We supply teaching kits to schools and colleges, which build their own robots from them. We need a four-wheel-drive robot car chassis that comes with its drive and power, so that the customer adds only a controller, sensors and a servo.

1. Volume is 2,000 a year. The maker is a small sheet-metal shop with bench assembly by hand tools. It can take on two dedicated moulds at most, and no stamping dies.
2. Ready to run, it is at most 230 mm long, 220 mm wide and 100 mm high, and weighs at most 1.3 kg with cells.
3. It carries 1 kg, placed centrally on top, over dry, level indoor floors. It drives both ways, curves, and turns on the spot where the tyres grip with a friction of 0.8.
4. With that load it reaches at least 0.7 m/s and keeps 8 mm of ground clearance.
5. The drive is rated at 6 V and 24 W, as our course notes assume.
6. A wheel held still under power for a minute does no damage.
7. The top takes an Arduino Uno (two holes 27.94 mm apart, a third 50.8 mm along and 15.24 mm aside) and, near the front, a standard servo: body 40 x 20 mm, holes 50 x 10 mm apart, 28 mm deep below its ears. Both ends take 5 mm lamps and small sensors. Other accessories use M3 screws.
8. The controller gets 7 to 12 V at 0.4 A from the chassis, and commands each side by logic signals.
9. It charges in place from a 12 V adapter with a 5.5 x 2.1 mm plug, centre positive. One hand switch stops all drive, and nothing drives during charging.
10. Cells are a common retail size, changed with a screwdriver and no soldering.
11. Customers can fit other model-car wheels with the usual 12 mm hexagon.
12. It will hit walls and chair legs. It should look like a small car.

---

**What the floor asks of each wheel**

1. **Load case.** I allow 1.1 kg for the chassis, so with the payload each wheel carries 2.1 x 9.81 / 4 = 5.2 N. Turning on the spot is the hard case, because the tyres must scrub sideways.

2. **Steer by wheel speed.** Steered front wheels need a linkage and still can't turn the car on the spot. Fixed wheels with separately driven sides can. With a 144 mm wheelbase and 174 mm track, each tyre's friction force points through the centre of the turn, so 72/113 of it lies along the wheel. That takes 5.2 x 0.8 x 72/113 x 32.5 mm = 86 mN m a wheel.

3. **65 mm wheels.** The body is centred on the axles. A 60 mm wheel would leave 7.6 mm under the lowest screw heads, less than the 8 mm asked. A 75 mm wheel would need 99 mN m, more than the motor below is rated for.

**Four motors in a narrow body**

4. **One motor a wheel.** One motor a side with a belt would save two motors, but each would have to give 172 mN m. I use four 25 mm gear motors, 6 V and 1 A each, which makes the 24 W.
   - The winding turns at 10,200 rpm and gives 5.34 mN m/A. Four stages of 29:12 make 34:1 and 300 rpm.
   - At 1 A, less 0.25 A free current, a wheel gets 0.75 x 5.34 x 34.1 x 0.7 = 96 mN m, against 86 needed.
   - Three stages (14:1) would give 56 mN m even without losses.

5. **Body width.** A motor with its solder tags reaches 54 mm in from the side wall. Two facing motors in the 137 mm between the walls leave 29 mm, and the 20.5 mm servo opening fits between the front pair.

6. **Body length.** Between the servo opening and the rear gearboxes lie 83.7 mm. A box of five AA cells, 79.9 mm long, fits there in the right half, with the driver board beside it. Five NiMH cells give 6 V.

7. **Wheel overhang.** The wheel hangs on the gearbox's 4 mm shaft. Weight and side force bend it with about 180 N mm at the start of its flat, or 180 / 5.2 mm³ = 35 MPa, which is low for steel. The wear of the plain bronze bush that carries the shaft is to be tested.

**A closed box without dies**

8. **Sheet box.** A single plate with motor brackets would leave cells and leads open to fingers and chair legs. I choose two folded side rails, two folded end caps, a floor and a deck, all of 1.5 mm aluminium. Rails and caps are 5052-H32, which takes a 1.5 mm inside radius. The flat deck and floor can be the harder 6061-T6.

9. **Deck strength.** Along its middle, through servo opening, window and cross slots, about 55 mm of metal remains. With 10 N in the middle of the 118 mm between the flanges: 295 N mm / 20.7 mm³ = 14 MPa. 6061-T6 yields at 240 MPa or more, so the deck carries the 1 kg.

10. **Body height, 39 mm.** The tallest plug ends 9.9 mm under the deck, which leaves room to turn its leads.

11. **Caps that slide on.** Each cap is folded 0.5 mm higher inside than the rails, because four coats of powder take up 0.24 mm. The lower screws draw up the rest. The rails' bends end on a slant that leads the cap on. The tyres stand 6.5 mm beyond the caps, so a flat wall meets rubber first.

12. **Threads in thin sheet.** Sixteen M3 clinch nuts in the rails let deck, floor and caps be screwed on from outside. Four more in the floor hold the battery box.

**Wheels that swap**

13. **Coupling and wheel.** A brass coupling carries the 12 mm hexagon. The rim is chrome-plated ABS with ten spokes, for the car look. The tyre is natural rubber over a foam ring. Rim and tyre take the two moulds.

**Power, stop and charge**

14. **Driver.** Two DRV8411 dual bridges, one for each axle, limit each motor to 0.2 V / 0.15 ohm = 1.33 A. A held wheel then heats its winding with 1.33² x 1.2 = 2.1 W; unlimited, it would draw 5 A. The limit still allows 138 mN m.

15. **Switch.** A changeover toggle connects the cells either to the drives or to the charging jack, never to both. Toggle and jack sit on a raised panel. Its 20 mm standoffs keep the sleeved lugs 2.7 mm off the deck.

16. **Controller supply.** A step-up converter gives 7.5 V at 0.5 A. A seven-pin socket carries it with two inputs for each side.

17. **Leads.** Each motor's pair is tied to its can. Leads that cross the servo bay run low, with their tops 31 mm below the deck's top. Both panel plugs pass the deck's 6 mm cross slot, so the panel is wired on the bench.

**Making**
- Deck, floor, panel: laser-cut, deburred, powder coated. The panel's warning is then laser-marked through the coat, so that it shows in bare metal.
- Rails, caps: laser-cut and folded. Holes beside the bends are drilled afterwards in a jig, since folding would distort them.
- Clinch-nut holes: masked during coating.
- Coupling: turned from brass hexagon bar, cross-drilled and tapped.
- Rim: injection moulded, with two slides for the bead seats. Tyre: compression moulded. Foam ring: cut from tube.
- Driver board: two-layer FR4, with its parts soldered on.
- Bought: gear motors, battery box with its warning label, toggle, jack, connectors, standoffs, fasteners.

**Assembly**
1. Press the nuts into the floor; fit battery box and driver board.
2. Press the nuts into each rail; fit two motors, then the couplings. The M3 x 6 screws enter the 4.5 mm gearbox face by 4 mm and stay clear of the gears.
3. Screw the rails to the floor. Fit the panel's two rear standoffs to the rear cap, since their nuts lie inside; then slide on both caps and screw them above and below.
4. Plug in motors and battery, insert the cells, fit the two front standoffs to the deck and screw it on.
5. Drop the wired panel's plugs through the slot, screw the panel down, push the plugs home through the window.
6. Fit the wheels.

To change cells, lift off the controller, pull its plug and the two panel plugs, and take out six screws: four in the deck and two at the panel's rear. Deck and panel come off together.

**Check against the brief**
- Volume and tooling: met, two moulds and no dies.
- Size: met, 209 x 200 x 87 mm to the toggle's tip.
- Mass: met by estimate, 1.1 kg (motors 335 g, cells 135 g, body 370 g, wheels 210 g, the rest 50 g).
- Driving both ways, curving and turning with 1 kg: met by calculation. Turning on the spot is the hardest, with 86 against 96 mN m and the load central.
- Speed: met by estimate. With 0.3 A a motor and 1 A for the controller, supply losses leave 5.1 V and the motor circuit 4.6 V, so 241 rpm and 0.82 m/s.
- Clearance: 10.1 mm unloaded under the cap screws; tyre sag to be tested.
- 6 V, 24 W: met as the motors' rating, 4 x 6 V x 1 A. At 4 A the supply's 0.4 ohm takes 1.6 V of the 6 V.
- Held wheel: to be tested for heat.
- Uno, servo, lamps, M3 accessories: met. The servo's opening is 41.5 x 20.5 mm, and its 28 mm depth ends 3 mm above the leads; lamp holes are 5.2 mm, M3 holes 3.3 mm. The Uno is held by the three holes given.
- Controller: commands met, with two logic inputs for each side. Its supply is 7.5 V and 0.5 A by design, to be tested while the cells sag at a start.
- Charging and stop: stop met, as the toggle's "charge" position cuts all four drives, and the cells charge only there. NiMH cells charge, but nothing ends the charge when they're full; the board needs a timer, which isn't in the model yet. Alkaline AA cells fit the same box, and can leak or burst when charged; over the box's two leads the charger can't surely tell even one among NiMH cells. So the panel beside the jack is marked CHARGE NIMH ONLY, and a label says the same on the box's front wall, where it shows with the deck off; a user who ignores it remains at risk. This stays open: either the box gets a sense lead at every cell and the board a charger that refuses alkaline ones, or the buyer must say whether the marks will do in schools, which we haven't heard yet.
- Cell change: met.
- 12 mm hexagon: met for wheels that reach less than 21 mm inward from the hexagon's end face; others touch the body.
- Bumps: to be tested on a chair leg between the tyres, and against a wall. The wall's blow bends the wheels' 4 mm shafts, and the 35 MPa above leaves it out; that stress is to be worked out before release.
- Car look: met by the spoked, plated wheels.

Weak spots, which I accept but for the fuse:
- Charging at 0.18 A takes 2 Ah cells 11 hours before losses.
- A loaded turn (3.7 A) plus the controller's supply (about 1 A) comes close to the 5 A fuse, and a start takes up to 6.7 A for a moment. This one I don't accept yet: the fuse's holding time must be worked out from its curve, and fuse and toggle resized if it is too short.
- Without wheel sensors, straight running depends on how well the motors match.
- A fitted Uno covers the window.

design.py (build123d, millimetres) builds the pieces and their assembly, and ends with product, the parts list, where each made piece names the folder of its shop programs. Its other words: bodies: what moves as one, the first standing still; joins: how the copies of a body hold; joints: a tree, each at 0 in the pose drawn; holds_by: the pair that keeps a setting, or hand, or load; couples: gears, screws, belts and cables; rolls: how it runs on the floor; cables: drawn only; order: each copy with the way it comes from, and how far; show: about six seconds of the product at work; along: threaded on before the wire is fixed; in_place: wound, tied or threaded where it sits; carries: the load of its use; yearly: how many are made in a year; spec: the ratings, loads, sizes and flows of such a product; drives: what moves each axis; tools: tool points with their payload. Part 1 of 2:

FILE: design.py
"""4WD aluminium robot car chassis: a skid-steer base with four gear motors in a folded sheet box. The front is -y, its left side +x."""

from math import acos, asin, atan2, cos, degrees, pi, radians, sin, tan

from build123d import *


# ---- Wheels and body
TYRE_D, TYRE_W = 65, 26
WHEELBASE, TRACK = 144, 174
AXLE_Z = TYRE_D / 2
BODY_L, BODY_W, BODY_H = 196, 140, 39
FLOOR_Z, DECK_Z = AXLE_Z - BODY_H / 2, AXLE_Z + BODY_H / 2
SHEET = 1.5  # deck, floor, rails and end caps, bent at an inside radius of one thickness
PLATE_L, PLATE_R, SEAM = 156, 1.5, 0.3  # deck and floor, and their gap to the caps
SCREW_X, PLATE_SCREW_Y, CAP_SCREW_Y = 64, 54.5, 82.3
M3, M4 = 3, 4
M3_CLEAR, SPARE_HOLE, BUSH_PLAY = 3.4, 3.3, 0.4  # with room for the powder coat

# ---- Deck
SERVO_Y, SERVO_W, SERVO_L = -45, 20.5, 41.5  # bay for a standard 40 x 20 servo
SERVO_HOLE, SERVO_PITCH = 4.8, (10, 50)
SERVO_SLIT_W, SERVO_SLIT_L = 1.5, 56
SLOT_W, CROSS_SLOT_W = 5, 6
LONG_SLOTS = [(25, SERVO_Y, 52), (33.5, 24.5, 53)]  # x, y, length; one each side
CABLE_SLOT_Y = 50.5  # the panel's two plugs pass through it
CROSS_SLOTS = [(-9, 36), (CABLE_SLOT_Y, 33)]  # y, length
WINDOW_X, WINDOW_REAR_Y, WINDOW_TIP_Y, WINDOW_R = 20.3, 35.3, 14.5, 6  # centres of the triangle's corners
UNO_AT, UNO_SPAN, UNO_OFFSET, UNO_PITCH = (26.5, 1.5), 50.8, 15.24, 27.94  # the three-hole pattern of an Arduino Uno
UNO_PAIR = [(UNO_AT[0] - UNO_SPAN, UNO_AT[1] + UNO_OFFSET + k * UNO_PITCH) for k in (0, 1)]
PAIRED_HOLES = [(55, 60), (55, -11), UNO_AT, (55, -56), (43, -56), (55, -68), (43, -68), (41.5, -73.5)]
CONTROLLER_HOLES = [(48, 54), (48, 5.5), (-42, 54), (-42, 5.5), (-48, 49), (-42, 0), *UNO_PAIR]
FLOOR_HOLE_PITCH = (44, 120)  # spare holes in the floor

# ---- End cap
BEVEL_RISE, BEVEL_ANGLE = 8, 38
BEVEL_RUN = BEVEL_RISE / tan(radians(BEVEL_ANGLE))
CAP_PLAY = 0.5  # over the rails: four coats of powder take 0.24, and the lower screws draw up the rest
CAP_H = BODY_H + CAP_PLAY
FACE_H = CAP_H - 2 * BEVEL_RISE
CAP_DEPTH = (BODY_L - PLATE_L) / 2 - SEAM
TOP_ROW, BEVEL_ROW = (18, 7), (15, 9)  # pitch, count
HORN_HOLE, RING_D, RING_HOLE = 8, 17, 2.5
SENSOR_X, LAMP_X, LAMP_HOLE = 18, 44.5, 5.2

# ---- Side rail
RAIL_H = BODY_H - 2 * SHEET
FLANGE_W, FLANGE_L = 11, 2 * (CAP_SCREW_Y + 1.5 * M3)  # 1.5 d of metal past each clinch nut
RAMP_L = 1.5  # each bend ends on a slant, which leads the cap from the web's nose up onto the flange
RAIL_GAP = 0.5  # round the web's ends, inside the caps
RAIL_HOLE_Y = 40.5

# ---- Switch panel
PANEL_T, PANEL_W, PANEL_FRONT, PANEL_REAR, PANEL_R = 2, 62, 53.5, 86.5, 1.5
NOTCH_MOUTH, NOTCH_FLOOR, NOTCH_DEPTH = 28, 15, 7
PANEL_SLOT_Y, PANEL_SLOT = 61.8, (22, 2.5)
POST_H, POST_AF = 20, 5.5
POST_STUD, POST_TAPPED = 6, 8
FRONT_POSTS = [(side * 26, 57.5) for side in (1, -1)]
REAR_POSTS = [(side * TOP_ROW[0], CAP_SCREW_Y) for side in (1, -1)]
PANEL_Z = DECK_Z + POST_H + PANEL_T
SWITCH_AT, JACK_AT = (-19, 70), (16, 70)
SWITCH_THREAD, JACK_THREAD, BUSH_PITCH = 6, 8, 0.75  # M6 x 0.75 and M8 x 0.75 bushes
SWITCH_BODY, SWITCH_FRAME, SWITCH_LUG_PITCH = (13, 8, 10), 0.6, 4.7
SWITCH_NECK, SWITCH_TOP, JACK_TOP = 4.8, 3.2, 2.4  # the bushes, below and above the panel's top
LEVER_L, LEVER_LEAN, LEVER_PIVOT, LEVER_BALL = 12, 11, 1, 4
SWITCH_NUT, JACK_NUT = (8, 1.8), (10, 2)  # across flats, height
LOCK_WASHER_T = 0.5
JACK_BODY_D, JACK_DEPTH, JACK_BORE, JACK_LUG_PITCH = 8.5, 12, 5.7, 7  # takes a 5.5 x 2.1 plug
LUG, LUG_END = (0.8, 2), 19  # solder lugs end this far under the panel's top
SLEEVE_D, SLEEVE_L, SLEEVE_H = 3, 7, 3.6

# ---- Warning, marked on the panel beside the jack and printed on the battery box's label
WARNING_AT, WARNING_T = (-2, 71.3), 0.1
LABEL_AT, LABEL_SIZE = (8, 9), (31, 11)  # on the box's front wall, clear of the battery's black lead
LETTER_PITCH, LINE_PITCH, STROKE_W = 3.2, 5, 0.5
STROKES = {  # each letter's corners, in mm across and up
    "A": "00 04 24 20, 02 22", "C": "24 04 00 20", "E": "24 04 00 20, 02 22", "G": "24 04 00 20 22 12", "H": "00 04, 20 24, 02 22", "I": "10 14",
    "L": "04 00 20", "M": "00 04 12 24 20", "N": "00 04 20 24", "O": "00 04 24 20 00", "R": "00 04 24 22 02 20", "Y": "04 12 24, 12 10",
}

# ---- Gear motor 25GA-370, along z from its mounting face
GEARBOX_D, GEARBOX_L, GEARBOX_WALL, GEARBOX_FACE, GEARBOX_BASE = 25, 19, 0.6, 4.5, 1.5
MOTOR_SCREW_PITCH, BOSS_D, BOSS_H, BUSH_D = 17, 7, 2.5, 6
SHAFT_D, SHAFT_L, SHAFT_FLAT, FLAT_L, RUNNING_PLAY = 4, 12, 3.5, 8, 0.03
VOLTS, MOTOR_RPM, MOTOR_OHMS, FREE_AMPS, RATED_AMPS = 6, 10200, 1.2, 0.25, 1  # the 370 can's fast winding, which would stall at 5 A
MODULE, PINION_TEETH, WHEEL_TEETH, SHIFT, BACKLASH = 0.3, 12, 29, 0.3, 0.03  # four like stages give 34 to 1, and 300 rpm
GEAR_EFFICIENCY = 0.7  # of the four stages together
GEAR_CENTRES = MODULE * (PINION_TEETH + WHEEL_TEETH) / 2
GEAR_PIN_D, GEAR_PLAY, GEAR_STEP, GEAR_GAP = 2, 0.05, 2.7, 0.1
GEAR_WIDTHS = (1.4, 1.8, 2.2)  # wider as the torque grows
FIRST_GEAR_Z = GEARBOX_BASE - GEARBOX_L + 1
CAN_D, CAN_L, CAN_WALL, END_CAP_L, MOTOR_BOSS_D = 24.4, 29, 0.8, 2, 6.4
CAN_END = -GEARBOX_L - CAN_L
ARMATURE_D, ARMATURE_L, ARMATURE_Z, COMMUTATOR_D = 16, 15, -31, 4
TAG_Y, TAG_L, TAG_W, TAG_T = 9, 4, 2.5, 0.4
TAG_Z = CAN_END - END_CAP_L - TAG_L / 2

# ---- Rim, along z from its inboard face
RIM_D, RIM_EDGE, LIP_T, SEAT_D, SEAT_W = 53, 0.3, 1.4, 49.6, 2.6
RIB_D, RIB_T, WELL_D = 52, 1.2, 46.4
MOUTH_D, MOUTH_DEPTH, BARREL_D = 46.8, 3, 43
SPOKES, SPOKE_ROOT_W, SPOKE_TIP_W, SPOKE_BEVEL, SPOKE_BACK = 10, 3.8, 1.6, 0.4, 20
HUB_D, HUB_SINK, CROTCH_R = 17, 1.3, 0.9
RECESS_D, HUB_WEB = 11.5, 3
HEX_AF, HEX_DEPTH, HEX_PLAY = 12, 5, 0.2  # the 12 mm hexagon of model car wheels
HEX_SEAT = SPOKE_BACK - HUB_WEB
DRAFT, ROOT_R = 1, 0.6

# ---- Tyre, along z about its middle
CROWN, SHOULDER_R = 0.4, 2.6
TYRE_WALL = 2.5
BEAD_GRIP = 0.8  # on the radius: each bead is stretched 3% onto its seat
WAVES, ZIGZAGS = 12, {1: (2.2, 1, 0.9), -1: (2, 0.7, 1.4)}  # a thin and a wide groove, by side: offset, swing, width
RING_GROOVE_Z, GROOVE_DEPTH = 7.2, 0.8
CUTS_A_WAVE, CUT_START, CUT_SWEEP, CUT_W = 3, 4, 4.6, 0.8  # slanted cuts across each shoulder
INSERT_W = 18

# ---- Coupling, along z from its inboard face
COUPLING_L, COUPLING_D, COUPLING_HEX_L, SET_SCREW_Z, EDGE_BREAK = 18, 11, 6, 3.5, 0.4
MOTOR_X = BODY_W / 2 - SHEET
RIM_Z = (TRACK - TYRE_W) / 2 - MOTOR_X
COUPLING_Z = RIM_Z + HEX_SEAT - COUPLING_L

# ---- Battery box for five AA cells
CELLS, CELL_D, CELL_L, CELL_PITCH = 5, 14.3, 50.3, 15.5
BOX_W, BOX_H, BOX_WALL, BOX_FLOOR = 57, 15, 1.2, 2
BOX_X, BOX_Y = -30, 16.5  # in the right half, between the servo's bay and the rear motors
BOX_L = CELLS * CELL_PITCH + 2 * BOX_WALL
BOX_SCREW_PITCH = (30, 3 * CELL_PITCH)  # between the cells, which clear the heads by over 1 mm
CONTACT_T, CONTACT_W, CONTACT_TAG, COIL_WIRE, COIL_PRESS = 0.4, 10, 10, 0.6, 0.2
EYELET_D = 2.5
COIL_H = BOX_W - 2 * (BOX_WALL + CONTACT_T) - CELL_L
CRADLE_D, CRADLE_L, CRADLE_LIP = 14.7, 16, 2.8  # for the largest AA cell, 14.5 x 50.5
CELL_Z = BOX_FLOOR + CELL_D / 2

BOARD_L, BOARD_W, BOARD_T, BOARD_R = 80, 50, 1.6, 2
BOARD_X = BOARD_W / 2  # in the left half, beside the battery box
BOARD_SCREW_PITCH, BOARD_HOLE, BOARD_POST_H, BOARD_POST_TAPPED = (72, 42), 3.2, 8, 6
BOARD_Z = FLOOR_Z + SHEET + BOARD_POST_H
SENSE_OHMS, SENSE_VOLTS = 0.15, 0.2  # a DRV8411 chops each bridge's current at this drop
LIMIT_AMPS = SENSE_VOLTS / SENSE_OHMS
AUX_VOLTS, AUX_AMPS = 7.5, 0.5  # for the VIN pin of an Arduino Uno, which takes 7 to 12 V
# JST XH, JST VH and Amass MR30: pin pitch, pin, hole, body past the end pins, body before and behind the row, socket height, height with its plug, the plug's grip
XH = dict(pitch=2.5, pin=0.64, hole=1, past=2.45, front=2.35, back=3.4, high=7, mated=9.8, grip=0)
VH = dict(pitch=3.96, pin=1.14, hole=1.7, past=1.95, front=3.7, back=4.8, high=9.4, mated=16.5, grip=0)
MR30 = dict(pitch=3.5, pin=1.3, hole=1.9, past=2.25, front=2.6, back=2.6, high=9, mated=16, grip=6.8)
SOCKET_WALL, SOCKET_FLOOR, PLUG_KEY, PLUG_GRIP = 0.7, 2, 1, 0.02
CHIP_X, CHIP_Y = 20, -8  # one driver for each axle
TEST_HOLE, TEST_PITCH = 1.3, 5  # test posts on VM and ground
TEST_HOLES = [(13.5 + k * TEST_PITCH, -21) for k in (0, 1)]
MOTOR_SOCKET_X, MOTOR_SOCKET_SPREAD = 35, 4.5
SOCKETS = {  # series, pins, middle of the row on the board, turn
    "front left": (XH, 2, (-MOTOR_SOCKET_X, CHIP_Y - MOTOR_SOCKET_SPREAD), 90),
    "front right": (XH, 2, (-MOTOR_SOCKET_X, CHIP_Y + MOTOR_SOCKET_SPREAD), -90),
    "rear left": (XH, 2, (MOTOR_SOCKET_X, CHIP_Y - MOTOR_SOCKET_SPREAD), 90),
    "rear right": (XH, 2, (MOTOR_SOCKET_X, CHIP_Y + MOTOR_SOCKET_SPREAD), -90),
    "battery": (VH, 2, (-24.5, 16), 0),
    # These three stand under the deck's window, and are plugged with the deck screwed down
    "jack": (XH, 2, (22, 18), -90),
    "switch": (MR30, 3, (3, 21), 0),
    "controller": (XH, 7, (13.5, 14), 90),
}

# ---- Wires
POWER_WIRE, THIN_WIRE, WIRE_PITCH = 1.8, 1.5, 2  # 20 and 22 AWG
BUNDLE_X, BUNDLE_TURN, JACK_WIRES_X = -12, 4, (8, 12)  # where they pass the deck's slot, and the bundle's slant under the deck
TIE_W, TIE_T, TIE_HEAD, TIE_RUN = 2.5, 1, 3.5, 12
MOTOR_TIE_Z, TIED_R = CAN_END + 2.5, CAN_D / 2 + THIN_WIRE / 2 + 0.05  # each motor's leads are tied to its can
TIED_ANGLE = asin(TAG_Y / TIED_R)

# ---- Standard fasteners
NUT_AF, NUT_H, WASHER_T, SET_SCREW_L = 5.5, 2.4, 0.8, 4
SUNK_D, SUNK_H, WAVE_T = 6.72, 1.86, 0.5
CLINCH_D, CLINCH_H, CLINCH_HOLE, CLINCH_SHANK = 6.3, 1.5, 4.2, 0.9

UP = (Align.CENTER, Align.CENTER, Align.MIN)
DOWN = (Align.CENTER, Align.CENTER, Align.MAX)


def grid(pitch, centre=(0, 0)):
    """The four corners of a rectangle."""
    return [(centre[0] + i * pitch[0] / 2, centre[1] + j * pitch[1] / 2) for j in (-1, 1) for i in (1, -1)]


def row(pitch, count):
    """Even steps about 0."""
    return [(k - (count - 1) / 2) * pitch for k in range(count)]


def polar(r, angle):
    return r * cos(angle), r * sin(angle)


def lettering(*lines):
    """Lines of capitals in straight strokes, centred on 0."""
    with BuildSketch() as text:
        for line, y in zip(lines, reversed(row(LINE_PITCH, len(lines)))):
            for letter, x in zip(line, row(LETTER_PITCH, len(line))):
                for stroke in STROKES.get(letter, "").split(", "):
                    points = [(x + int(p[0]) - 1, y + int(p[1]) - 2) for p in stroke.split()]
                    for (ax, ay), (bx, by) in zip(points, points[1:]):
                        with Locations(((ax + bx) / 2, (ay + by) / 2)):
                            Rectangle(Vector(bx - ax, by - ay).length + STROKE_W, STROKE_W, rotation=degrees(atan2(by - ay, bx - ax)))
    return text.sketch


PLATE_SCREWS = grid((2 * SCREW_X, 2 * PLATE_SCREW_Y))
CAP_SCREWS = grid((2 * SCREW_X, 2 * CAP_SCREW_Y))
BOX_SCREWS = grid(BOX_SCREW_PITCH, (BOX_X, BOX_Y))
BOARD_POSTS = grid(BOARD_SCREW_PITCH[::-1], (BOARD_X, BOX_Y))


# ======== Sheet pieces


def deck_outline():
    with BuildSketch() as deck:
        RectangleRounded(BODY_W, PLATE_L, PLATE_R)
        with Locations((0, SERVO_Y)):
            Rectangle(SERVO_W, SERVO_L, mode=Mode.SUBTRACT)
            SlotOverall(SERVO_SLIT_L, SERVO_SLIT_W, rotation=90, mode=Mode.SUBTRACT)
            with GridLocations(*SERVO_PITCH, 2, 2):
                Circle(SERVO_HOLE / 2, mode=Mode.SUBTRACT)
        for x, y, length in LONG_SLOTS:
            with Locations((x, y), (-x, y)):
                SlotOverall(length, SLOT_W, rotation=90, mode=Mode.SUBTRACT)
        for y, length in CROSS_SLOTS:
            with Locations((0, y)):
                SlotOverall(length, CROSS_SLOT_W, mode=Mode.SUBTRACT)
        with BuildSketch(mode=Mode.SUBTRACT):
            Polygon((0, WINDOW_TIP_Y), (WINDOW_X, WINDOW_REAR_Y), (-WINDOW_X, WINDOW_REAR_Y), align=None)
            offset(amount=WINDOW_R)
        with Locations(*[(side * x, y) for x, y in PAIRED_HOLES for side in (1, -1)], *CONTROLLER_HOLES):
            Circle(SPARE_HOLE / 2, mode=Mode.SUBTRACT)
        with Locations(*PLATE_SCREWS, *FRONT_POSTS):
            Circle(M3_CLEAR / 2, mode=Mode.SUBTRACT)
        for at, thread in ((SWITCH_AT, SWITCH_THREAD), (JACK_AT, JACK_THREAD)):
            with Locations(at):
                Circle((thread + BUSH_PLAY) / 2, mode=Mode.SUBTRACT)
    return deck.sketch


def make_deck():
    with BuildPart() as deck:
        extrude(deck_outline(), SHEET)
    return deck.part


def make_floor_plate():
    with BuildPart() as floor:
        with BuildSketch():
            RectangleRounded(BODY_W, PLATE_L, PLATE_R)
        extrude(amount=SHEET)
        with Locations(*PLATE_SCREWS, *BOARD_POSTS):
            Hole(M3_CLEAR / 2)
        with Locations(*BOX_SCREWS):  # for M3 clinch nuts
            Hole(CLINCH_HOLE / 2)
        with GridLocations(*FLOOR_HOLE_PITCH, 2, 2):
            Hole(SPARE_HOLE / 2)
    return floor.part


CAP_SECTION = [(-CAP_H / 2, CAP_DEPTH), (-CAP_H / 2, BEVEL_RUN), (-FACE_H / 2, 0), (FACE_H / 2, 0), (CAP_H / 2, BEVEL_RUN), (CAP_H / 2, CAP_DEPTH)]
CAP_ROW_Z = BODY_L / 2 - CAP_SCREW_Y
CAP_FACE_HOLES = [(0, HORN_HOLE), *[(side * x, d) for x, d in ((SENSOR_X, SPARE_HOLE), (LAMP_X, LAMP_HOLE)) for side in (1, -1)]]
CAP_RING_HOLES = [(x + dx, dy) for x, count in ((-LAMP_X, 4), (0, 8), (LAMP_X, 4)) for dx, dy in (polar(RING_D / 2, 2 * pi * k / count) for k in range(count))]


def make_end_cap():
    """Its face lies on z = 0 and its flanges rise along z. The lower half repeats the upper one."""
    with BuildPart() as cap:
        with BuildSketch(Plane.YZ) as section:
            Polygon(*CAP_SECTION, align=None)
            fillet([v for v in section.vertices() if v.Y < CAP_DEPTH - 1], 2 * SHEET)
        extrude(amount=BODY_W / 2, both=True)
        offset(amount=-SHEET, openings=cap.faces().filter_by(Axis.X) + cap.faces().sort_by(Axis.Z)[-1:])
        fillet(cap.edges().filter_by(Axis.Y).group_by(Axis.Z)[-1], PLATE_R)
        for x, d in CAP_FACE_HOLES:
            with Locations((x, 0)):
                Hole(d / 2)
        with Locations(*CAP_RING_HOLES):
            Hole(RING_HOLE / 2)
        for side in (1, -1):
            with Locations(Plane((0, side * CAP_H / 2, CAP_ROW_Z), x_dir=(1, 0, 0), z_dir=(0, side, 0))):
                with GridLocations(TOP_ROW[0], 0, TOP_ROW[1], 1):
                    Hole(SPARE_HOLE / 2, SHEET)
                with GridLocations(2 * SCREW_X, 0, 2, 1):
                    Hole(M3_CLEAR / 2, SHEET)
            outward = (0, side * cos(radians(BEVEL_ANGLE)), -sin(radians(BEVEL_ANGLE)))
            with Locations(Plane((0, side * (CAP_H - BEVEL_RISE) / 2, BEVEL_RUN / 2), x_dir=(1, 0, 0), z_dir=outward)):
                with GridLocations(BEVEL_ROW[0], 0, BEVEL_ROW[1], 1):
                    Hole(SPARE_HOLE / 2, 2 * SHEET)
    return cap.part


WEB_FLAT = RAIL_H / 2 - 2 * SHEET  # where the bends begin
RAIL_NUTS = [side * y for y in (PLATE_SCREW_Y, CAP_SCREW_Y) for side in (1, -1)]


def rail_web():
    """The flat web: each end is a tapered nose inside a cap."""
    inset = SHEET + RAIL_GAP
    tip, knee = BODY_L / 2 - inset, BODY_H / 2 - BEVEL_RISE - inset * tan(radians(90 - BEVEL_ANGLE) / 2)
    quarter = [(tip, knee), (FLANGE_L / 2 + RAMP_L, WEB_FLAT)]
    half = quarter + [(-x, y) for x, y in reversed(quarter)]
    with BuildSketch() as web:
        Polygon(*half, *[(-x, -y) for x, y in half], align=None)
        fillet([v for v in web.vertices() if abs(v.X) > tip - 0.1], SHEET)
        with GridLocations(WHEELBASE, 0, 2, 1):  # the face of a 25 mm gear motor
            Circle((BOSS_D + BUSH_PLAY) / 2, mode=Mode.SUBTRACT)
            with GridLocations(MOTOR_SCREW_PITCH, 0, 2, 1):
                Circle(M3_CLEAR / 2, mode=Mode.SUBTRACT)
        with GridLocations(2 * RAIL_HOLE_Y, 0, 2, 1):
            Circle(SPARE_HOLE / 2, mode=Mode.SUBTRACT)
    return web.sketch


def make_side_rail():
    """Along x; the outside of its web lies on z = 0 and its flanges rise along z."""
    with BuildPart() as rail:
        with BuildSketch(Plane.YZ):
            with Locations((0, FLANGE_W)):
                RectangleRounded(RAIL_H, 2 * FLANGE_W, 2 * SHEET)
                RectangleRounded(RAIL_H - 2 * SHEET, 2 * (FLANGE_W - SHEET), SHEET, mode=Mode.SUBTRACT)
                Rectangle(RAIL_H, FLANGE_W, align=(Align.CENTER, Align.MIN), mode=Mode.SUBTRACT)
                Rectangle(2 * WEB_FLAT, 2 * FLANGE_W, mode=Mode.SUBTRACT)
        extrude(amount=FLANGE_L / 2 + RAMP_L, both=True)
        # The cut-off at one flange's end: slanted round the bend, and square along the flat
        with BuildPart(mode=Mode.PRIVATE) as scrap:
            for angle in range(-15, 91, 15):
                with BuildSketch(Plane((FLANGE_L / 2 + RAMP_L * (1 - angle / 90), WEB_FLAT, 2 * SHEET), x_dir=(1, 0, 0), z_dir=(0, *polar(1, radians(angle))))):
                    with Locations((0, 1.5 * SHEET)):
                        Rectangle(2 * RAMP_L, 2 * SHEET, align=(Align.MIN, Align.CENTER))
            loft()
            with Locations((FLANGE_L / 2, WEB_FLAT, 2 * SHEET)):
                Box(2 * RAMP_L, FLANGE_W, FLANGE_W, align=Align.MIN)
            mirror(about=Plane.XZ)
            mirror(about=Plane.YZ)
        add(scrap.part, mode=Mode.SUBTRACT)
        extrude(rail_web(), SHEET, dir=(0, 0, 1))
        with Locations(Plane.XZ):  # for M3 clinch nuts in both flanges
            with Locations(*[(x, BODY_W / 2 - SCREW_X) for x in RAIL_NUTS]):
                Hole(CLINCH_HOLE / 2)
    return rail.part


def make_switch_panel():
    with BuildPart() as panel:
        with BuildSketch() as outline:
            half = [(PANEL_W / 2, PANEL_FRONT), (PANEL_W / 2, PANEL_REAR), (NOTCH_MOUTH / 2, PANEL_REAR), (NOTCH_FLOOR / 2, PANEL_REAR - NOTCH_DEPTH)]
            Polygon(*half, *[(-x, y) for x, y in reversed(half)], align=None)
            fillet(outline.vertices(), PANEL_R)
            with Locations((0, PANEL_SLOT_Y)):
                SlotOverall(*PANEL_SLOT, mode=Mode.SUBTRACT)
        extrude(amount=PANEL_T)
        with Locations(*FRONT_POSTS, *REAR_POSTS):
            Hole(M3_CLEAR / 2)
        for at, thread in ((SWITCH_AT, SWITCH_THREAD), (JACK_AT, JACK_THREAD)):
            with Locations(at):
                Hole((thread + BUSH_PLAY) / 2)
        # The warning reads from behind the car
        with BuildSketch(Plane((*WARNING_AT, PANEL_T), x_dir=(-1, 0, 0), z_dir=(0, 0, 1))):
            add(lettering("CHARGE", "NIMH", "ONLY"))
        extrude(amount=WARNING_T, both=True, mode=Mode.SUBTRACT)
    return panel.part


# ======== Wheel


def lean(depth):
    """How far a drafted wall moves over that depth."""
    return depth * tan(radians(DRAFT))


def outboard(points):
    """Points (r, z) of the rim's inboard side, as they lie on its other side."""
    return [(r, TYRE_W - z) for r, z in reversed(points)]


def rim_tyre_side():
    """The barrel's outside as (r, z): a lip, a bead seat and a rib at each side, and the well between them."""
    seat_end, taper = LIP_T + SEAT_W, 0.1
    inboard = [(RIM_D / 2 - RIM_EDGE, 0), (RIM_D / 2, RIM_EDGE), (RIM_D / 2, LIP_T - taper), (SEAT_D / 2, LIP_T), (SEAT_D / 2, seat_end),
               (RIB_D / 2, seat_end + taper), (RIB_D / 2, seat_end + RIB_T - taper), (WELL_D / 2, seat_end + RIB_T + taper)]
    return inboard + outboard(inboard)


def rim_bore():
    """The barrel's inside as (r, z): a wide mouth at each side, and narrowest behind the spokes."""
    mouth = [(MOUTH_D / 2 + 2 * RIM_EDGE, 0), (MOUTH_D / 2, 2 * RIM_EDGE), (MOUTH_D / 2 - lean(MOUTH_DEPTH), MOUTH_DEPTH)]
    step = MOUTH_DEPTH + RIM_EDGE
    return [*mouth, (BARREL_D / 2 + lean(SPOKE_BACK - step), step), (BARREL_D / 2, SPOKE_BACK), (BARREL_D / 2 + lean(MOUTH_DEPTH), TYRE_W - step), *outboard(mouth)]


def spoke_gap(z, wider=0.0):
    """The opening between two spokes at height z, about +x, with a round crotch at the hub; it runs out into the barrel."""
    flank = [Vector(r, -w / 2).rotate(Axis.Z, 180 / SPOKES) for r, w in ((HUB_D / 2, SPOKE_ROOT_W), (MOUTH_D / 2, SPOKE_TIP_W))]
    way = (flank[1] - flank[0]).normalized()
    spread = atan2(way.Y, way.X)
    centre = flank[0].X + (CROTCH_R / cos(spread) - flank[0].Y) / tan(spread)
    r = CROTCH_R + wider
    near = Vector(centre - r * sin(spread), r * cos(spread))
    far = near + way * (RIM_D / 2 - centre)
    with BuildSketch(Plane.XY.offset(z)) as gap:
        with BuildLine():
            Polyline(near, far, (far.X, -far.Y), (near.X, -near.Y))
            ThreePointArc((near.X, -near.Y), (centre - r, 0), near)
        make_face()
    return gap.sketch.face()


def make_rim():
    hub_face, hub_end, tip_r = TYRE_W - HUB_SINK, HEX_SEAT - HEX_DEPTH, MOUTH_D / 2 + 0.6
    bevel_z = hub_face - 1
    with BuildPart() as rim:
        # Spokes: a crowned disc, opened by ten drafted gaps with bevelled edges
        with BuildSketch(Plane.XZ):
            with BuildLine():
                Polyline((tip_r, TYRE_W - 0.9), (tip_r, TYRE_W - MOUTH_DEPTH - 1), (WELL_D / 2 - 0.6, TYRE_W - MOUTH_DEPTH - 1), (WELL_D / 2 - 0.6, SPOKE_BACK),
                         (0, SPOKE_BACK), (0, hub_face), (RECESS_D / 2 + 1.5, hub_face))
                ThreePointArc((RECESS_D / 2 + 1.5, hub_face), (0.7 * tip_r, TYRE_W - 0.4), (tip_r, TYRE_W - 0.9))
            make_face()
        revolve(axis=Axis.Z)
        gap = loft([spoke_gap(SPOKE_BACK - 0.5, -lean(bevel_z - SPOKE_BACK)), spoke_gap(bevel_z), spoke_gap(TYRE_W, SPOKE_BEVEL)], ruled=True, mode=Mode.PRIVATE)
        with PolarLocations(0, SPOKES):
            add(gap, mode=Mode.SUBTRACT)
        with BuildSketch(Plane.XZ) as barrel:
            Polygon(*rim_tyre_side(), *reversed(rim_bore()), align=None)
            fillet([v for v in barrel.vertices() if v.X < MOUTH_D / 2 - 0.01 and abs(v.Y - SPOKE_BACK) > 0.01], ROOT_R)
        revolve(axis=Axis.Z)
        # Hub, with the screw's recess outside and the hexagon socket inside
        with Locations((0, 0, hub_end)):
            Cone(HUB_D / 2 - lean(SPOKE_BACK - hub_end), HUB_D / 2, SPOKE_BACK - hub_end, align=UP)
        with Locations((0, 0, SPOKE_BACK)):
            Cone(RECESS_D / 2 - lean(hub_face - SPOKE_BACK), RECESS_D / 2, hub_face - SPOKE_BACK, align=UP, mode=Mode.SUBTRACT)
        chamfer([e for e in rim.edges().filter_by(GeomType.CIRCLE) if abs(e.radius - RECESS_D / 2) < 0.01], EDGE_BREAK)
        fillet([e for e in rim.edges().filter_by(GeomType.CIRCLE) if e.radius < RECESS_D / 2 and abs(e.arc_center.Z - SPOKE_BACK) < 0.01 and e.is_closed], ROOT_R)
        for z, play in ((HEX_SEAT, HEX_PLAY), (hub_end + EDGE_BREAK, HEX_PLAY + lean(HEX_DEPTH)), (hub_end, HEX_PLAY + lean(HEX_DEPTH) + EDGE_BREAK)):
            with BuildSketch(Plane.XY.offset(z)):
                RegularPolygon((HEX_AF + play) / 2, 6, major_radius=False)
        loft(ruled=True, mode=Mode.SUBTRACT)
        Hole((M4 + 0.3) / 2)
    return rim.part


def tyre_carcass():
    """The tyre's section about z = 0, as (r, z): two beads behind the rim's lips, the side walls, and a crowned tread."""
    r, side, bead_r = TYRE_D / 2, TYRE_W / 2, SEAT_D / 2 - BEAD_GRIP
    bead_out, bead_in = side - LIP_T, side - LIP_T - SEAT_W
    with BuildSketch() as section:
        with BuildLine():
            shoulder = (r - CROWN, side - SHOULDER_R)
            crown = TangentArc((r, 0), shoulder, tangent=(0, 1))
            wall = TangentArc(shoulder, (r - CROWN - SHOULDER_R, side), tangent=crown % 1)
            Polyline(wall @ 1, (RIM_D / 2 + 0.5, side - 0.2), (RIM_D / 2 + 0.1, bead_out), (bead_r, bead_out), (bead_r, bead_in), (RIB_D / 2 + 0.3, bead_in))
            FilletPolyline((RIB_D / 2 + 0.3, bead_in), (RIM_D / 2 + 1, side - TYRE_WALL), (r - TYRE_WALL, side - TYRE_WALL), (r - TYRE_WALL, 0), radius=1.2)
            mirror(about=Plane.XZ)
        make_face()
    return section.sketch


def make_tyre():
    r, wave = TYRE_D / 2, 360 / WAVES
    with BuildPart() as tyre:
        with BuildSketch(Plane.XZ):
            add(tyre_carcass())
            with Locations((r - CROWN / 2, RING_GROOVE_Z), (r - CROWN / 2, -RING_GROOVE_Z)):
                Rectangle(2 * GROOVE_DEPTH, CUT_W, mode=Mode.SUBTRACT)
        revolve(axis=Axis.Z)
        # One wave of the tread's grooves, repeated round the tyre
        with BuildPart(mode=Mode.PRIVATE) as grooves:
            for side, (z, swing, width) in ZIGZAGS.items():
                for k in range(3):
                    with BuildSketch(Plane.XZ.rotated((0, 0, k * wave / 2))):
                        with Locations((r - GROOVE_DEPTH + 0.2, side * z + swing * (-1) ** k)):
                            Rectangle(2, width, align=(Align.MIN, Align.CENTER))
                loft(ruled=True)
                for k in range(CUTS_A_WAVE):
                    start = CUT_START + 0.6 * side * cos(2 * pi * k / CUTS_A_WAVE) + 0.3
                    with BuildSketch(Plane.YZ.rotated((0, 0, k * wave / CUTS_A_WAVE - 4)).offset(r - GROOVE_DEPTH - CROWN)):
                        with BuildLine(mode=Mode.PRIVATE) as path:
                            ThreePointArc((CUT_SWEEP / 2, side * start), (-0.5, side * (start + TYRE_W / 2) / 2), (-CUT_SWEEP / 2, side * TYRE_W / 2))
                        SlotArc(path.edge(), CUT_W)
                    extrude(amount=2)
        with PolarLocations(0, WAVES):
            add(grooves.part, mode=Mode.SUBTRACT)
    return tyre.part


def make_tyre_insert():
    """A foam ring between the rim's ribs and the tread."""
    with BuildPart() as insert:
        Cylinder(TYRE_D / 2 - TYRE_WALL, INSERT_W)
        Hole(RIB_D / 2)
    return insert.part


HEX_CORNER = HEX_AF / cos(pi / 6) / 2


def coupling_profile():
    """The turned outline as (r, z)."""
    r, hex_z, bevel = COUPLING_D / 2, COUPLING_L - COUPLING_HEX_L, HEX_CORNER - HEX_AF / 2
    return [(r - EDGE_BREAK, 0), (r, EDGE_BREAK), (r, hex_z), (HEX_AF / 2, hex_z), (HEX_CORNER, hex_z + bevel), (HEX_CORNER, COUPLING_L - bevel), (HEX_AF / 2, COUPLING_L)]


def make_coupling():
    """Reamed for the 4 mm shaft at one end, tapped M4 at the other, and M3 across for the set screw."""
    with BuildPart() as coupling:
        with BuildSketch(Plane.XZ):
            Polygon((0, 0), *coupling_profile(), (0, COUPLING_L), align=None)
        revolve(axis=Axis.Z)
        with BuildSketch():
            RegularPolygon(HEX_AF / 2, 6, major_radius=False)
        extrude(amount=COUPLING_L, mode=Mode.INTERSECT)
        with Locations(Plane.XY.offset(COUPLING_L), Plane.YX):
            CounterSinkHole(SHAFT_D / 2, SHAFT_D / 2 + EDGE_BREAK, counter_sink_angle=90)
        with Locations(Plane((0, 0, SET_SCREW_Z), z_dir=(0, 1, 0))):
            Cylinder(M3 / 2, COUPLING_D, align=UP, mode=Mode.SUBTRACT)
    return coupling.part


# ======== Driver board and its connectors


def pins_of(name):
    """Where the pins of a socket stand on the board, from pin 1."""
    series, count, (x, y), turn = SOCKETS[name]
    return [(x + dx, y + dy) for dx, dy in (polar(u, radians(turn)) for u in row(series["pitch"], count))]


def make_driver_board():
    with BuildPart() as board:
        with BuildSketch():
            RectangleRounded(BOARD_L, BOARD_W, BOARD_R)
        extrude(amount=BOARD_T)
        with GridLocations(*BOARD_SCREW_PITCH, 2, 2):
            Hole(BOARD_HOLE / 2)
        for name, (series, *_) in SOCKETS.items():
            with Locations(*pins_of(name)):
                Hole(series["hole"] / 2)
        with Locations(*TEST_HOLES):
            Hole(TEST_HOLE / 2)
    return board.part


def connector_outline(series, count, inset):
    with BuildSketch() as outline:
        with Locations((0, (series["front"] - series["back"]) / 2)):
            Rectangle((count - 1) * series["pitch"] + 2 * (series["past"] - inset), series["front"] + series["back"] - 2 * inset)
        if inset:  # the key that lets the plug in one way only
            with Locations((0, series["front"] - inset)):
                Rectangle(PLUG_KEY, 2 * inset)
    return outline.sketch


def make_socket(series, count):
    with BuildPart() as socket:
        extrude(connector_outline(series, count, 0), series["high"])
        with BuildSketch(Plane.XY.offset(SOCKET_FLOOR)):
            add(connector_outline(series, count, SOCKET_WALL))
        extrude(amount=series["high"], mode=Mode.SUBTRACT)
        with Locations((0, 0, -BOARD_T - 1.6)), GridLocations(series["pitch"], 0, count, 1):
            Box(series["pin"], series["pin"], series["high"] + BOARD_T, align=UP)
    return socket.part


def make_plug(series, count):
    with BuildPart() as plug:
        with BuildSketch(Plane.XY.offset(SOCKET_FLOOR)):
            add(connector_outline(series, count, SOCKET_WALL - PLUG_GRIP))
        extrude(amount=series["mated"] - SOCKET_FLOOR)
        if series["grip"]:
            with BuildSketch(Plane.XY.offset(series["mated"])):
                add(connector_outline(series, count, 0))
            extrude(amount=-series["grip"])
        with GridLocations(series["pitch"], 0, count, 1):
            Box(series["pin"], series["pin"], series["high"] - 1, align=UP, mode=Mode.SUBTRACT)
    return plug.part


# ======== The bought gear motor


def spur(teeth, shift):
    """An involute gear's outline; a pinion has a tooth on the y axis, a wheel a gap."""
    pitch_r, angle = MODULE * teeth / 2, radians(20)
    base_r, tip_r, root_r = pitch_r * cos(angle), pitch_r + MODULE * (1 + shift), pitch_r - MODULE * (1.25 - shift)
    involute = lambda a: tan(a) - a
    half = lambda r: (MODULE * (pi / 2 + 2 * shift * tan(angle)) - BACKLASH) / (2 * pitch_r) + involute(angle) - involute(acos(min(base_r / r, 1)))
    step = 2 * pi / teeth
    with BuildSketch() as gear:
        with BuildLine():
            for k in range(teeth):
                at = pi / 2 + step * (k if teeth == PINION_TEETH else k + 0.5)
                for side in (1, -1):
                    ThreePointArc(*[polar(r, at + side * half(r)) for r in (root_r, pitch_r + MODULE * shift, tip_r)])
                Line(polar(tip_r, at - half(tip_r)), polar(tip_r, at + half(tip_r)))
                Line(polar(root_r, at + half(root_r)), polar(root_r, at + step - half(root_r)))
        make_face()
    return gear.sketch


def make_gearbox_cover():
    with BuildPart() as cover:
        Cylinder(GEARBOX_D / 2, GEARBOX_L - GEARBOX_BASE, align=DOWN)
        chamfer(cover.edges().sort_by(Axis.Z)[-1], EDGE_BREAK)
        with Locations((0, 0, -GEARBOX_FACE)):
            Cylinder(GEARBOX_D / 2 - GEARBOX_WALL, GEARBOX_L, align=DOWN, mode=Mode.SUBTRACT)
        Hole(BUSH_D / 2)
        with GridLocations(MOTOR_SCREW_PITCH, 0, 2, 1):
            Hole(M3 / 2)
    return cover.part


def make_gearbox_base():
    """The plate on the motor, with two spacer posts and the pin of the off-centre gears."""
    room, stack = GEARBOX_L - GEARBOX_BASE - GEARBOX_FACE, 4 * GEAR_STEP
    with BuildPart() as base:
        with Locations((0, 0, -GEARBOX_L)):
            Cylinder(GEARBOX_D / 2, GEARBOX_BASE, align=UP)
        Hole(MOTOR_BOSS_D / 2)
        with Locations((0, 0, GEARBOX_BASE - GEARBOX_L)):
            with PolarLocations(MOTOR_SCREW_PITCH / 2, 2, -40, -200):
                Cylinder(1.5, room, align=UP)
            with Locations((0, GEAR_CENTRES)):
                Cylinder((GEAR_PIN_D - GEAR_PLAY) / 2, room, align=UP)
                Cylinder(GEAR_PIN_D, FIRST_GEAR_Z - GEAR_GAP + GEARBOX_L - GEARBOX_BASE, align=UP)
        with Locations((0, GEAR_CENTRES, -GEARBOX_FACE)):
            Cylinder(GEAR_PIN_D * 0.8, -GEARBOX_FACE - FIRST_GEAR_Z - stack, align=DOWN)
    return base.part


def make_output_bush():
    with BuildPart() as bush:
        Cylinder(BOSS_D / 2, BOSS_H, align=UP)
        chamfer(bush.edges().sort_by(Axis.Z)[-1], EDGE_BREAK)
        Cylinder(BUSH_D / 2, -FIRST_GEAR_Z - 4 * GEAR_STEP, align=DOWN)
        Hole(SHAFT_D / 2)
    return bush.part


def make_cluster_gear(width):
    with BuildPart() as cluster:
        extrude(spur(WHEEL_TEETH, -SHIFT), width, dir=(0, 0, 1))
        extrude(spur(PINION_TEETH, SHIFT), 2 * GEAR_STEP - GEAR_GAP, dir=(0, 0, 1))
        Hole(GEAR_PIN_D / 2)
    return cluster.part


def make_output_shaft():
    """With its gear, its clip ahead of the bush, the flat, and a stub on which the middle cluster runs."""
    gear_z, r = FIRST_GEAR_Z + 3 * GEAR_STEP, (SHAFT_D - RUNNING_PLAY) / 2
    with BuildPart() as shaft:
        with Locations((0, 0, gear_z)):
            Cylinder(r, SHAFT_L - gear_z, align=UP)
            Cylinder((GEAR_PIN_D - GEAR_PLAY) / 2, 2 * GEAR_STEP, align=DOWN)
        chamfer(shaft.edges().sort_by(Axis.Z)[-1], 0.3)
        with BuildSketch(Plane.XY.offset(gear_z)):
            add(spur(WHEEL_TEETH, -SHIFT))
        extrude(amount=GEAR_STEP - GEAR_GAP, dir=(0, 0, 1))
        with Locations((0, 0, BOSS_H + GEAR_GAP)):
            Cylinder(BUSH_D / 2, 0.5, align=UP)
        with Locations((0, SHAFT_FLAT - SHAFT_D / 2, SHAFT_L)):
            Box(SHAFT_D, SHAFT_D, FLAT_L, align=(Align.CENTER, Align.MIN, Align.MAX), mode=Mode.SUBTRACT)
    return shaft.part


def make_motor_can():
    with BuildPart() as can:
        with Locations((0, 0, -GEARBOX_L)):
            Cylinder(CAN_D / 2, CAN_L, align=DOWN)
            fillet(can.edges().sort_by(Axis.Z)[-1], CAN_WALL)
            Cylinder(MOTOR_BOSS_D / 2, GEARBOX_BASE, align=UP)
        with Locations((0, 0, CAN_END)):
            Cylinder(CAN_D / 2 - CAN_WALL, CAN_L - CAN_WALL, align=UP, mode=Mode.SUBTRACT)
        Hole(GEAR_PIN_D / 2)
    return can.part


def make_motor_magnet():
    with BuildPart() as magnet:
        with BuildSketch(Plane.XZ.rotated((0, 0, -65))):
            inner = ARMATURE_D / 2 + 0.4
            with Locations((inner, ARMATURE_Z)):
                Rectangle(CAN_D / 2 - CAN_WALL - inner, ARMATURE_L + 3, align=(Align.MIN, Align.CENTER))
        revolve(axis=Axis.Z, revolution_arc=130)
    return magnet.part


def make_motor_rotor():
    """Shaft, three wound poles, commutator and pinion."""
    front, rear = -GEARBOX_L - CAN_WALL - GEAR_GAP, CAN_END + GEAR_GAP
    with BuildPart() as rotor:
        with BuildSketch(Plane.XY.offset(ARMATURE_Z)):
            Circle(ARMATURE_D / 2)
            with PolarLocations(ARMATURE_D / 2, 3):
                SlotOverall(ARMATURE_D * 0.6, 1.6, mode=Mode.SUBTRACT)
        extrude(amount=ARMATURE_L / 2, both=True)
        with Locations((0, 0, ARMATURE_Z)), PolarLocations(ARMATURE_D / 4, 3, 60):
            Box(3.5, 6, ARMATURE_L + 5)
        with Locations((0, 0, rear)):
            Cylinder(COMMUTATOR_D / 2, front - rear, align=UP)
        with Locations((0, 0, CAN_END - END_CAP_L)):
            Cylinder((GEAR_PIN_D - GEAR_PLAY) / 2, FIRST_GEAR_Z - CAN_END + END_CAP_L, align=UP)
        with BuildSketch(Plane.XY.offset(FIRST_GEAR_Z)):
            add(spur(PINION_TEETH, SHIFT))
        extrude(amount=GEAR_STEP - GEAR_GAP, dir=(0, 0, 1))
    return rotor.part


def make_motor_end_cap():
    with BuildPart() as cap:
        with Locations((0, 0, CAN_END)):
            Cylinder(CAN_D / 2 - CAN_WALL, 1.5, align=UP)
            Cylinder(CAN_D / 2 - CAN_WALL - 1, 1.5, align=UP, mode=Mode.SUBTRACT)
            Cylinder(CAN_D / 2, END_CAP_L, align=DOWN)
        chamfer(cap.edges().sort_by(Axis.Z)[0], EDGE_BREAK)
        Hole(GEAR_PIN_D / 2)
        with Locations((0, TAG_Y, CAN_END), (0, -TAG_Y, CAN_END)):
            Box(TAG_W, TAG_T, END_CAP_L, align=DOWN, mode=Mode.SUBTRACT)
    return cap.part


def make_motor_brush():
    """A solder tag through the end cap, with its arm to the commutator."""
    reach = TAG_Y - COMMUTATOR_D / 2 - 0.02
    with BuildPart() as brush:
        with Locations((0, TAG_Y, CAN_END + 3)):
            Box(TAG_W, TAG_T, 3 + END_CAP_L + TAG_L, align=DOWN)
            Box(TAG_W, reach, 2, align=(Align.CENTER, Align.MAX, Align.MAX))
    return brush.part


def make_capacitor():
    """A ceramic disc across the motor's tags."""
    with BuildPart() as capacitor:
        Cylinder(2, 2)
        fillet(capacitor.edges().filter_by(GeomType.CIRCLE), 0.8)
        Cylinder(0.25, 2 * TAG_Y - TAG_T, rotation=(90, 0, 0))
        with GridLocations(0, 2 * (TAG_Y - TAG_T), 1, 2):  # the solder at each lead's end
            Cylinder(1.2, TAG_T, rotation=(90, 0, 0))
    return capacitor.part


# ======== Bought switch, jack and battery box; z = 0 is the panel's top

SWITCH_LUGS, JACK_LUGS = row(SWITCH_LUG_PITCH, 3), row(JACK_LUG_PITCH, 2)


def make_switch_bush():
    length, width, height = SWITCH_BODY
    with BuildPart() as bush:
        with Locations((0, 0, -SWITCH_NECK)):
            Cylinder(SWITCH_THREAD / 2, SWITCH_NECK + SWITCH_TOP, align=UP)
            Box(length, width + 2 * SWITCH_FRAME, SWITCH_FRAME, align=DOWN)
            with GridLocations(0, width + SWITCH_FRAME, 1, 2):
                Box(length / 2, SWITCH_FRAME, height / 2, align=DOWN)
        with Locations((0, 0, LEVER_PIVOT)):
            Sphere(LEVER_BALL / 2 + RUNNING_PLAY, mode=Mode.SUBTRACT)
            Cone(1.5, 1.9, SWITCH_TOP - LEVER_PIVOT, align=UP, mode=Mode.SUBTRACT)
    return bush.part


def make_switch_body():
    top = -SWITCH_NECK - SWITCH_FRAME
    with BuildPart() as body:
        with Locations((0, 0, top)):
            Box(*SWITCH_BODY, align=DOWN)
            fillet(body.edges().filter_by(Axis.Z), 0.5)
            with Locations(*[(x, 0) for x in SWITCH_LUGS]):
                Box(*LUG, LUG_END + top, align=DOWN)
    return body.part


def make_switch_lever():
    with BuildPart() as lever:
        Cone(1.1, 1.5, LEVER_L, align=UP)
        fillet(lever.edges().sort_by(Axis.Z)[-1], 1.1)
        Sphere(LEVER_BALL / 2)
    return lever.part


def make_jack_bush():
    with BuildPart() as bush:
        with Locations((0, 0, -PANEL_T - LOCK_WASHER_T)):
            Cylinder(JACK_THREAD / 2, PANEL_T + LOCK_WASHER_T + JACK_TOP, align=UP)
            Cylinder(JACK_NUT[0] / 2, 1, align=DOWN)
        Hole(JACK_BORE / 2)
    return bush.part


def make_jack_body():
    top, floor = -PANEL_T - LOCK_WASHER_T - 1, JACK_TOP - 9.5
    with BuildPart() as body:
        with Locations((0, 0, top)):
            Cylinder(JACK_BODY_D / 2, JACK_DEPTH + top, align=DOWN)
        with Locations((0, 0, floor)):
            Cylinder(JACK_BORE / 2, -floor, align=UP, mode=Mode.SUBTRACT)
            Cylinder(1, 1 - floor, align=UP)
        with Locations(*[(x, 0, -LUG_END) for x in JACK_LUGS]):
            Box(*LUG, LUG_END - JACK_DEPTH, align=UP)
    return body.part


def make_lock_washer(thread, outside):
    with BuildPart() as washer:
        Cylinder(outside / 2, LOCK_WASHER_T, align=DOWN)
        Hole((thread + BUSH_PLAY) / 2)
    return washer.part


def make_sleeve():
    """Heat-shrink over a lug on the z axis and over its wire, which leaves along x."""
    with BuildPart() as sleeve:
        Cylinder(SLEEVE_D / 2, SLEEVE_H - SLEEVE_D / 2, align=UP)
        Cylinder(SLEEVE_D / 2 - 0.1, SLEEVE_L, rotation=(0, 90, 0), align=UP)
        Cylinder(SLEEVE_D / 2, SLEEVE_D / 2 + 0.3, align=DOWN)
        fillet(sleeve.edges().sort_by(Axis.Z)[0], 0.3)
        with Locations((0, 0, -SLEEVE_D / 2)):
            Cylinder(1.07, SLEEVE_H, align=UP, mode=Mode.SUBTRACT)
        Cylinder(POWER_WIRE / 2 + 0.05, SLEEVE_L, rotation=(0, 90, 0), align=UP, mode=Mode.SUBTRACT)
    return sleeve.part


def make_cable_tie():
    """Round the toggle's three wires, which run along z."""
    with BuildPart() as tie:
        with BuildSketch():
            SlotCenterToCenter(2 * WIRE_PITCH, POWER_WIRE + 2 * TIE_T)
            with Locations((-WIRE_PITCH - POWER_WIRE / 2, 0)):
                Rectangle(TIE_HEAD, TIE_HEAD, align=(Align.MAX, Align.CENTER))
            SlotCenterToCenter(2 * WIRE_PITCH, POWER_WIRE + 0.1, mode=Mode.SUBTRACT)
        extrude(amount=TIE_W / 2, both=True)
    return tie.part


def tied_outline(grow):
    """Round a motor's can and the two leads that lie on its +x side."""
    big, small = CAN_D / 2 + grow, TIED_R - CAN_D / 2 + grow
    apex = TIED_R / (1 - small / big)
    with BuildSketch() as outline:
        Circle(big)
        for at in (TIED_ANGLE, -TIED_ANGLE):
            Polygon((0, 0), polar(big, at - acos(big / apex)), polar(apex, at), polar(big, at + acos(big / apex)), align=None)
        fillet([v for v in outline.vertices() if Vector(v).length > big + 0.1], small)
    return outline.sketch


def make_motor_tie():
    with BuildPart() as tie:
        with BuildSketch():
            add(tied_outline(TIE_T))
            with Locations((-CAN_D / 2 - TIE_T / 2, 0)):
                Rectangle(TIE_HEAD, TIE_HEAD, align=(Align.MAX, Align.CENTER))
            add(tied_outline(0), mode=Mode.SUBTRACT)
        extrude(amount=TIE_W / 2, both=True)
    return tie.part


def make_battery_box():
    with BuildPart() as box:
        with BuildSketch():
            RectangleRounded(BOX_W, BOX_L, 1)
        extrude(amount=BOX_H)
        with Locations((0, 0, BOX_FLOOR)):
            Box(BOX_W - 2 * BOX_WALL, BOX_L - 2 * BOX_WALL, BOX_H, align=UP, mode=Mode.SUBTRACT)
        with Locations(Plane.YZ), Locations(*[(y, CELL_Z) for y in row(CELL_PITCH, CELLS)]):
            Hole(EYELET_D / 2)
        # Cradles that reach past the cells' middles, and snap over them
        with BuildSketch(Plane.YZ):
            with Locations((0, BOX_FLOOR)):
                Rectangle(BOX_L - 2 * BOX_WALL, CELL_D / 2 + CRADLE_LIP, align=(Align.CENTER, Align.MIN))
            with Locations(*[(y, BOX_FLOOR + CRADLE_D / 2 - 0.2) for y in row(CELL_PITCH, CELLS)]):
                Circle(CRADLE_D / 2, mode=Mode.SUBTRACT)
        extrude(amount=CRADLE_L / 2, both=True)
        with Locations((0, 0, BOX_FLOOR)):
            with GridLocations(*BOX_SCREW_PITCH, 2, 2):
                Cone(M3 / 2, SUNK_D / 2, SUNK_H, align=DOWN, mode=Mode.SUBTRACT)
                Hole(M3_CLEAR / 2, BOX_FLOOR)
        # The warning label, drawn in one with the front wall
        with BuildSketch(Plane((LABEL_AT[0], -BOX_L / 2, LABEL_AT[1]), x_dir=(1, 0, 0), z_dir=(0, -1, 0))):
            Rectangle(*LABEL_SIZE)
            add(lettering("CHARGE", "NIMH ONLY"), mode=Mode.SUBTRACT)
        extrude(amount=WARNING_T, both=True)
    return box.part


def make_contact(rows, coil, tag):
    """A contact plate on z = 0 for one cell or, along y, two; the last cell's place may have a coil, and the plate a solder tag along x."""
    with BuildPart() as contact:
        with Locations((0, (rows - 1) * CELL_PITCH / 2)):
            Box(CONTACT_W, CONTACT_W + (rows - 1) * CELL_PITCH, CONTACT_T, align=UP)
        with Locations(*[(0, k * CELL_PITCH) for k in range(rows)]):  # eyelets through the box's wall
            Cylinder(EYELET_D / 2, BOX_WALL, align=DOWN)
            with Locations((0, 0, -BOX_WALL)):
                Cylinder(EYELET_D * 0.8, CONTACT_T, align=DOWN)
        if tag:
            with Locations((tag * CONTACT_TAG / 2, 0)):
                Box(CONTACT_TAG, TAG_W, CONTACT_T, align=UP)
        if coil:
            rise = COIL_H + COIL_PRESS - COIL_WIRE / 2
            with BuildLine(mode=Mode.PRIVATE):
                path = Helix(rise / 3, rise, 4, center=(0, (rows - 1) * CELL_PITCH, CONTACT_T), cone_angle=-30)
            with BuildSketch(Plane(path @ 0, z_dir=path % 0)):
                Circle(COIL_WIRE / 2)
            sweep(path=path, is_frenet=True)
    return contact.part


def make_cell():
    with BuildPart() as cell:
        Cylinder(CELL_D / 2, CELL_L - 1.2, align=UP)
        chamfer(cell.edges().filter_by(GeomType.CIRCLE), 0.4)
        Cylinder(2.55, CELL_L, align=UP)
    return cell.part


# ======== Fasteners


def shank(d, length):
    with BuildPart() as part:
        Cylinder(d / 2, length, align=DOWN)
        chamfer(part.edges().sort_by(Axis.Z)[0], 0.12 * d)
    return part.part


def make_pan_screw(d, length, head_d, head_h):
    with BuildPart() as screw:
        with BuildSketch(Plane.XZ):
            with BuildLine():
                Polyline((0.28 * head_d, head_h), (0, head_h), (0, 0), (head_d / 2, 0), (head_d / 2, 0.45 * head_h))
                TangentArc((head_d / 2, 0.45 * head_h), (0.28 * head_d, head_h), tangent=(-0.1, 1))
            make_face()
        revolve(axis=Axis.Z)
        for turn in (0, 90):  # cross recess
            with BuildSketch(Plane.XZ.rotated((0, 0, turn))):
                Polygon((-0.15 * d, 0.3 * head_h), (0.15 * d, 0.3 * head_h), (0.5 * d, head_h), (-0.5 * d, head_h), align=None)
            extrude(amount=0.11 * d, both=True, mode=Mode.SUBTRACT)
        add(shank(d, length))
    return screw.part

def make_countersunk_screw():
    with BuildPart() as screw:
        Cone(M3 / 2, SUNK_D / 2, SUNK_H, align=DOWN)
        add(shank(M3, 6))
        with BuildSketch():
            RegularPolygon(1, 6, major_radius=False)
        extrude(amount=-1.3, mode=Mode.SUBTRACT)
    return screw.part


def make_set_screw():
    with BuildPart() as screw:
        add(shank(M3, SET_SCREW_L))
        with BuildSketch():
            RegularPolygon(0.75, 6, major_radius=False)
        extrude(amount=-1.5, mode=Mode.SUBTRACT)
    return screw.part


def make_nut(d, across, height):
    corner = across / cos(pi / 6) / 2
    with BuildPart() as nut:
        Cylinder(corner, height, align=UP)
        chamfer(nut.edges().filter_by(GeomType.CIRCLE), 0.7 * (corner - across / 2))
        with BuildSketch():
            RegularPolygon(across / 2, 6, major_radius=False)
        extrude(amount=height, mode=Mode.INTERSECT)
        Hole(d / 2)
    return nut.part


def make_clinch_nut():
    """Its body stands on z = 0, and its shank reaches down into the sheet."""
    with BuildPart() as nut:
        Cylinder(CLINCH_D / 2, CLINCH_H, align=UP)
        Cylinder(CLINCH_HOLE / 2, CLINCH_SHANK, align=DOWN)
        Hole(M3 / 2)
    return nut.part


def make_washer(bore, outside, t):
    with BuildPart() as washer:
        Cylinder(outside / 2, t, align=UP)
        Hole(bore / 2)
    return washer.part


def make_standoff(height, tapped):
    """It stands on z = 0 with its stud down, and is tapped from above."""
    with BuildPart() as post:
        with BuildSketch():
            RegularPolygon(POST_AF / 2, 6, major_radius=False, rotation=30)
        extrude(amount=height)
        add(shank(M3, POST_STUD))
        with Locations((0, 0, height)):
            Hole(M3 / 2, tapped)
    return post.part


# ======== Places

CORNERS = {"front left": (1, -1), "front right": (-1, -1), "rear left": (1, 1), "rear right": (-1, 1)}
# At each motor's face: z outward along the axle, y up
AXLES = [Location(Plane((side * MOTOR_X, end * WHEELBASE / 2, AXLE_Z), x_dir=(0, side, 0), z_dir=(side, 0, 0))) for side, end in CORNERS.values()]
# The tread points forward on all four wheels
TREADS = [Location(Plane((side * TRACK / 2, end * WHEELBASE / 2, AXLE_Z), x_dir=(0, 1, 0), z_dir=(1, 0, 0))) for side, end in CORNERS.values()]
CLUSTERS = [Pos(0, off * GEAR_CENTRES, FIRST_GEAR_Z + k * GEAR_STEP) * Rot(0, 0, off * 180) for k, off in enumerate((1, 0, 1))]
RAILS = [Location(Plane((side * BODY_W / 2, 0, AXLE_Z), x_dir=(0, -side, 0), z_dir=(-side, 0, 0))) for side in (1, -1)]
CAPS = [Location(Plane((0, end * BODY_L / 2, DECK_Z - CAP_H / 2), x_dir=(end, 0, 0), z_dir=(0, -end, 0))) for end in (-1, 1)]
BOARD = Pos(BOARD_X, BOX_Y, BOARD_Z) * Rot(0, 0, 90)
ON_BOARD = {name: BOARD * Pos(*at, BOARD_T) * Rot(0, 0, turn) for name, (_, _, at, turn) in SOCKETS.items()}
BOX = Pos(BOX_X, BOX_Y, FLOOR_Z + SHEET)
SWITCH, JACK = Pos(*SWITCH_AT, PANEL_Z), Pos(*JACK_AT, PANEL_Z)
FLIP = Rot(180, 0, 0)
CELL_ROWS = row(CELL_PITCH, CELLS)


def box_wall(k, side):
    """On the box's end wall at cell k, facing in."""
    return BOX * Pos(side * (BOX_W / 2 - BOX_WALL), CELL_ROWS[k], CELL_Z) * Rot(0, -90 * side, 0)


# ======== Wiring


def lead(colour, d, *corners):
    """A wire along corners, bent round each at a little over three diameters."""
    points = [Vector(p) for p in corners]
    ways = [(b - a).normalized() for a, b in zip(points, points[1:])]
    through = [(points[0], ways[0])]
    for p, before, after in zip(points[1:], ways, ways[1:]):
        setback = 3.4 * d * tan(radians(before.get_angle(after)) / 2)
        through += [(p - before * setback, before), (p + after * setback, after)]
    through.append((points[-1], ways[-1]))
    return {"d": d, "finish": f"{colour} plastic", "through": [["body", [round(v, 2) for v in p], [round(v, 3) for v in way]] for p, way in through]}


def into_plug(name, pin, z):
    """The last two corners of a wire that comes down from height z into a plug."""
    x, y, top = (BOARD * Pos(*pins_of(name)[pin - 1], BOARD_T + SOCKETS[name][0]["mated"])).position
    return (x, y, z), (x, y, top)


LUG_WIRE_Z, UNDER_DECK_Z = PANEL_Z - LUG_END + SLEEVE_D / 2, 47
# Each panel wire: its lug, and where it passes the deck's slot
SWITCH_WIRES = [(Vector(SWITCH_AT[0] + x, SWITCH_AT[1], LUG_WIRE_Z), BUNDLE_X + shift) for x, shift in zip(SWITCH_LUGS, row(WIRE_PITCH, 3))]
JACK_WIRES = [(Vector(JACK_AT[0] + x, JACK_AT[1], LUG_WIRE_Z), slot_x) for x, slot_x in zip(JACK_LUGS, JACK_WIRES_X)]


def through_slot(lug, x):
    """From a lug forward, and down through the deck's slot at 45 degrees."""
    middle = DECK_Z - SHEET / 2
    return [lug, *[Vector(x, CABLE_SLOT_Y + z - middle, z) for z in (LUG_WIRE_Z, UNDER_DECK_Z)]]


def sleeve_place(lug, x):
    way = through_slot(lug, x)[1] - lug
    return Pos(lug) * Rot(0, 0, degrees(atan2(way.Y, way.X)))


def toggle_lead(pin, lug, x):
    """Through the slot, on under the window, and across to the toggle's plug."""
    start, (top, plug) = through_slot(lug, x), into_plug("switch", pin, UNDER_DECK_Z)
    turn = (x + (start[-1].Y - top[1]) * tan(radians(BUNDLE_TURN)), top[1], UNDER_DECK_Z)
    return lead("red", POWER_WIRE, *start, turn, top, plug)
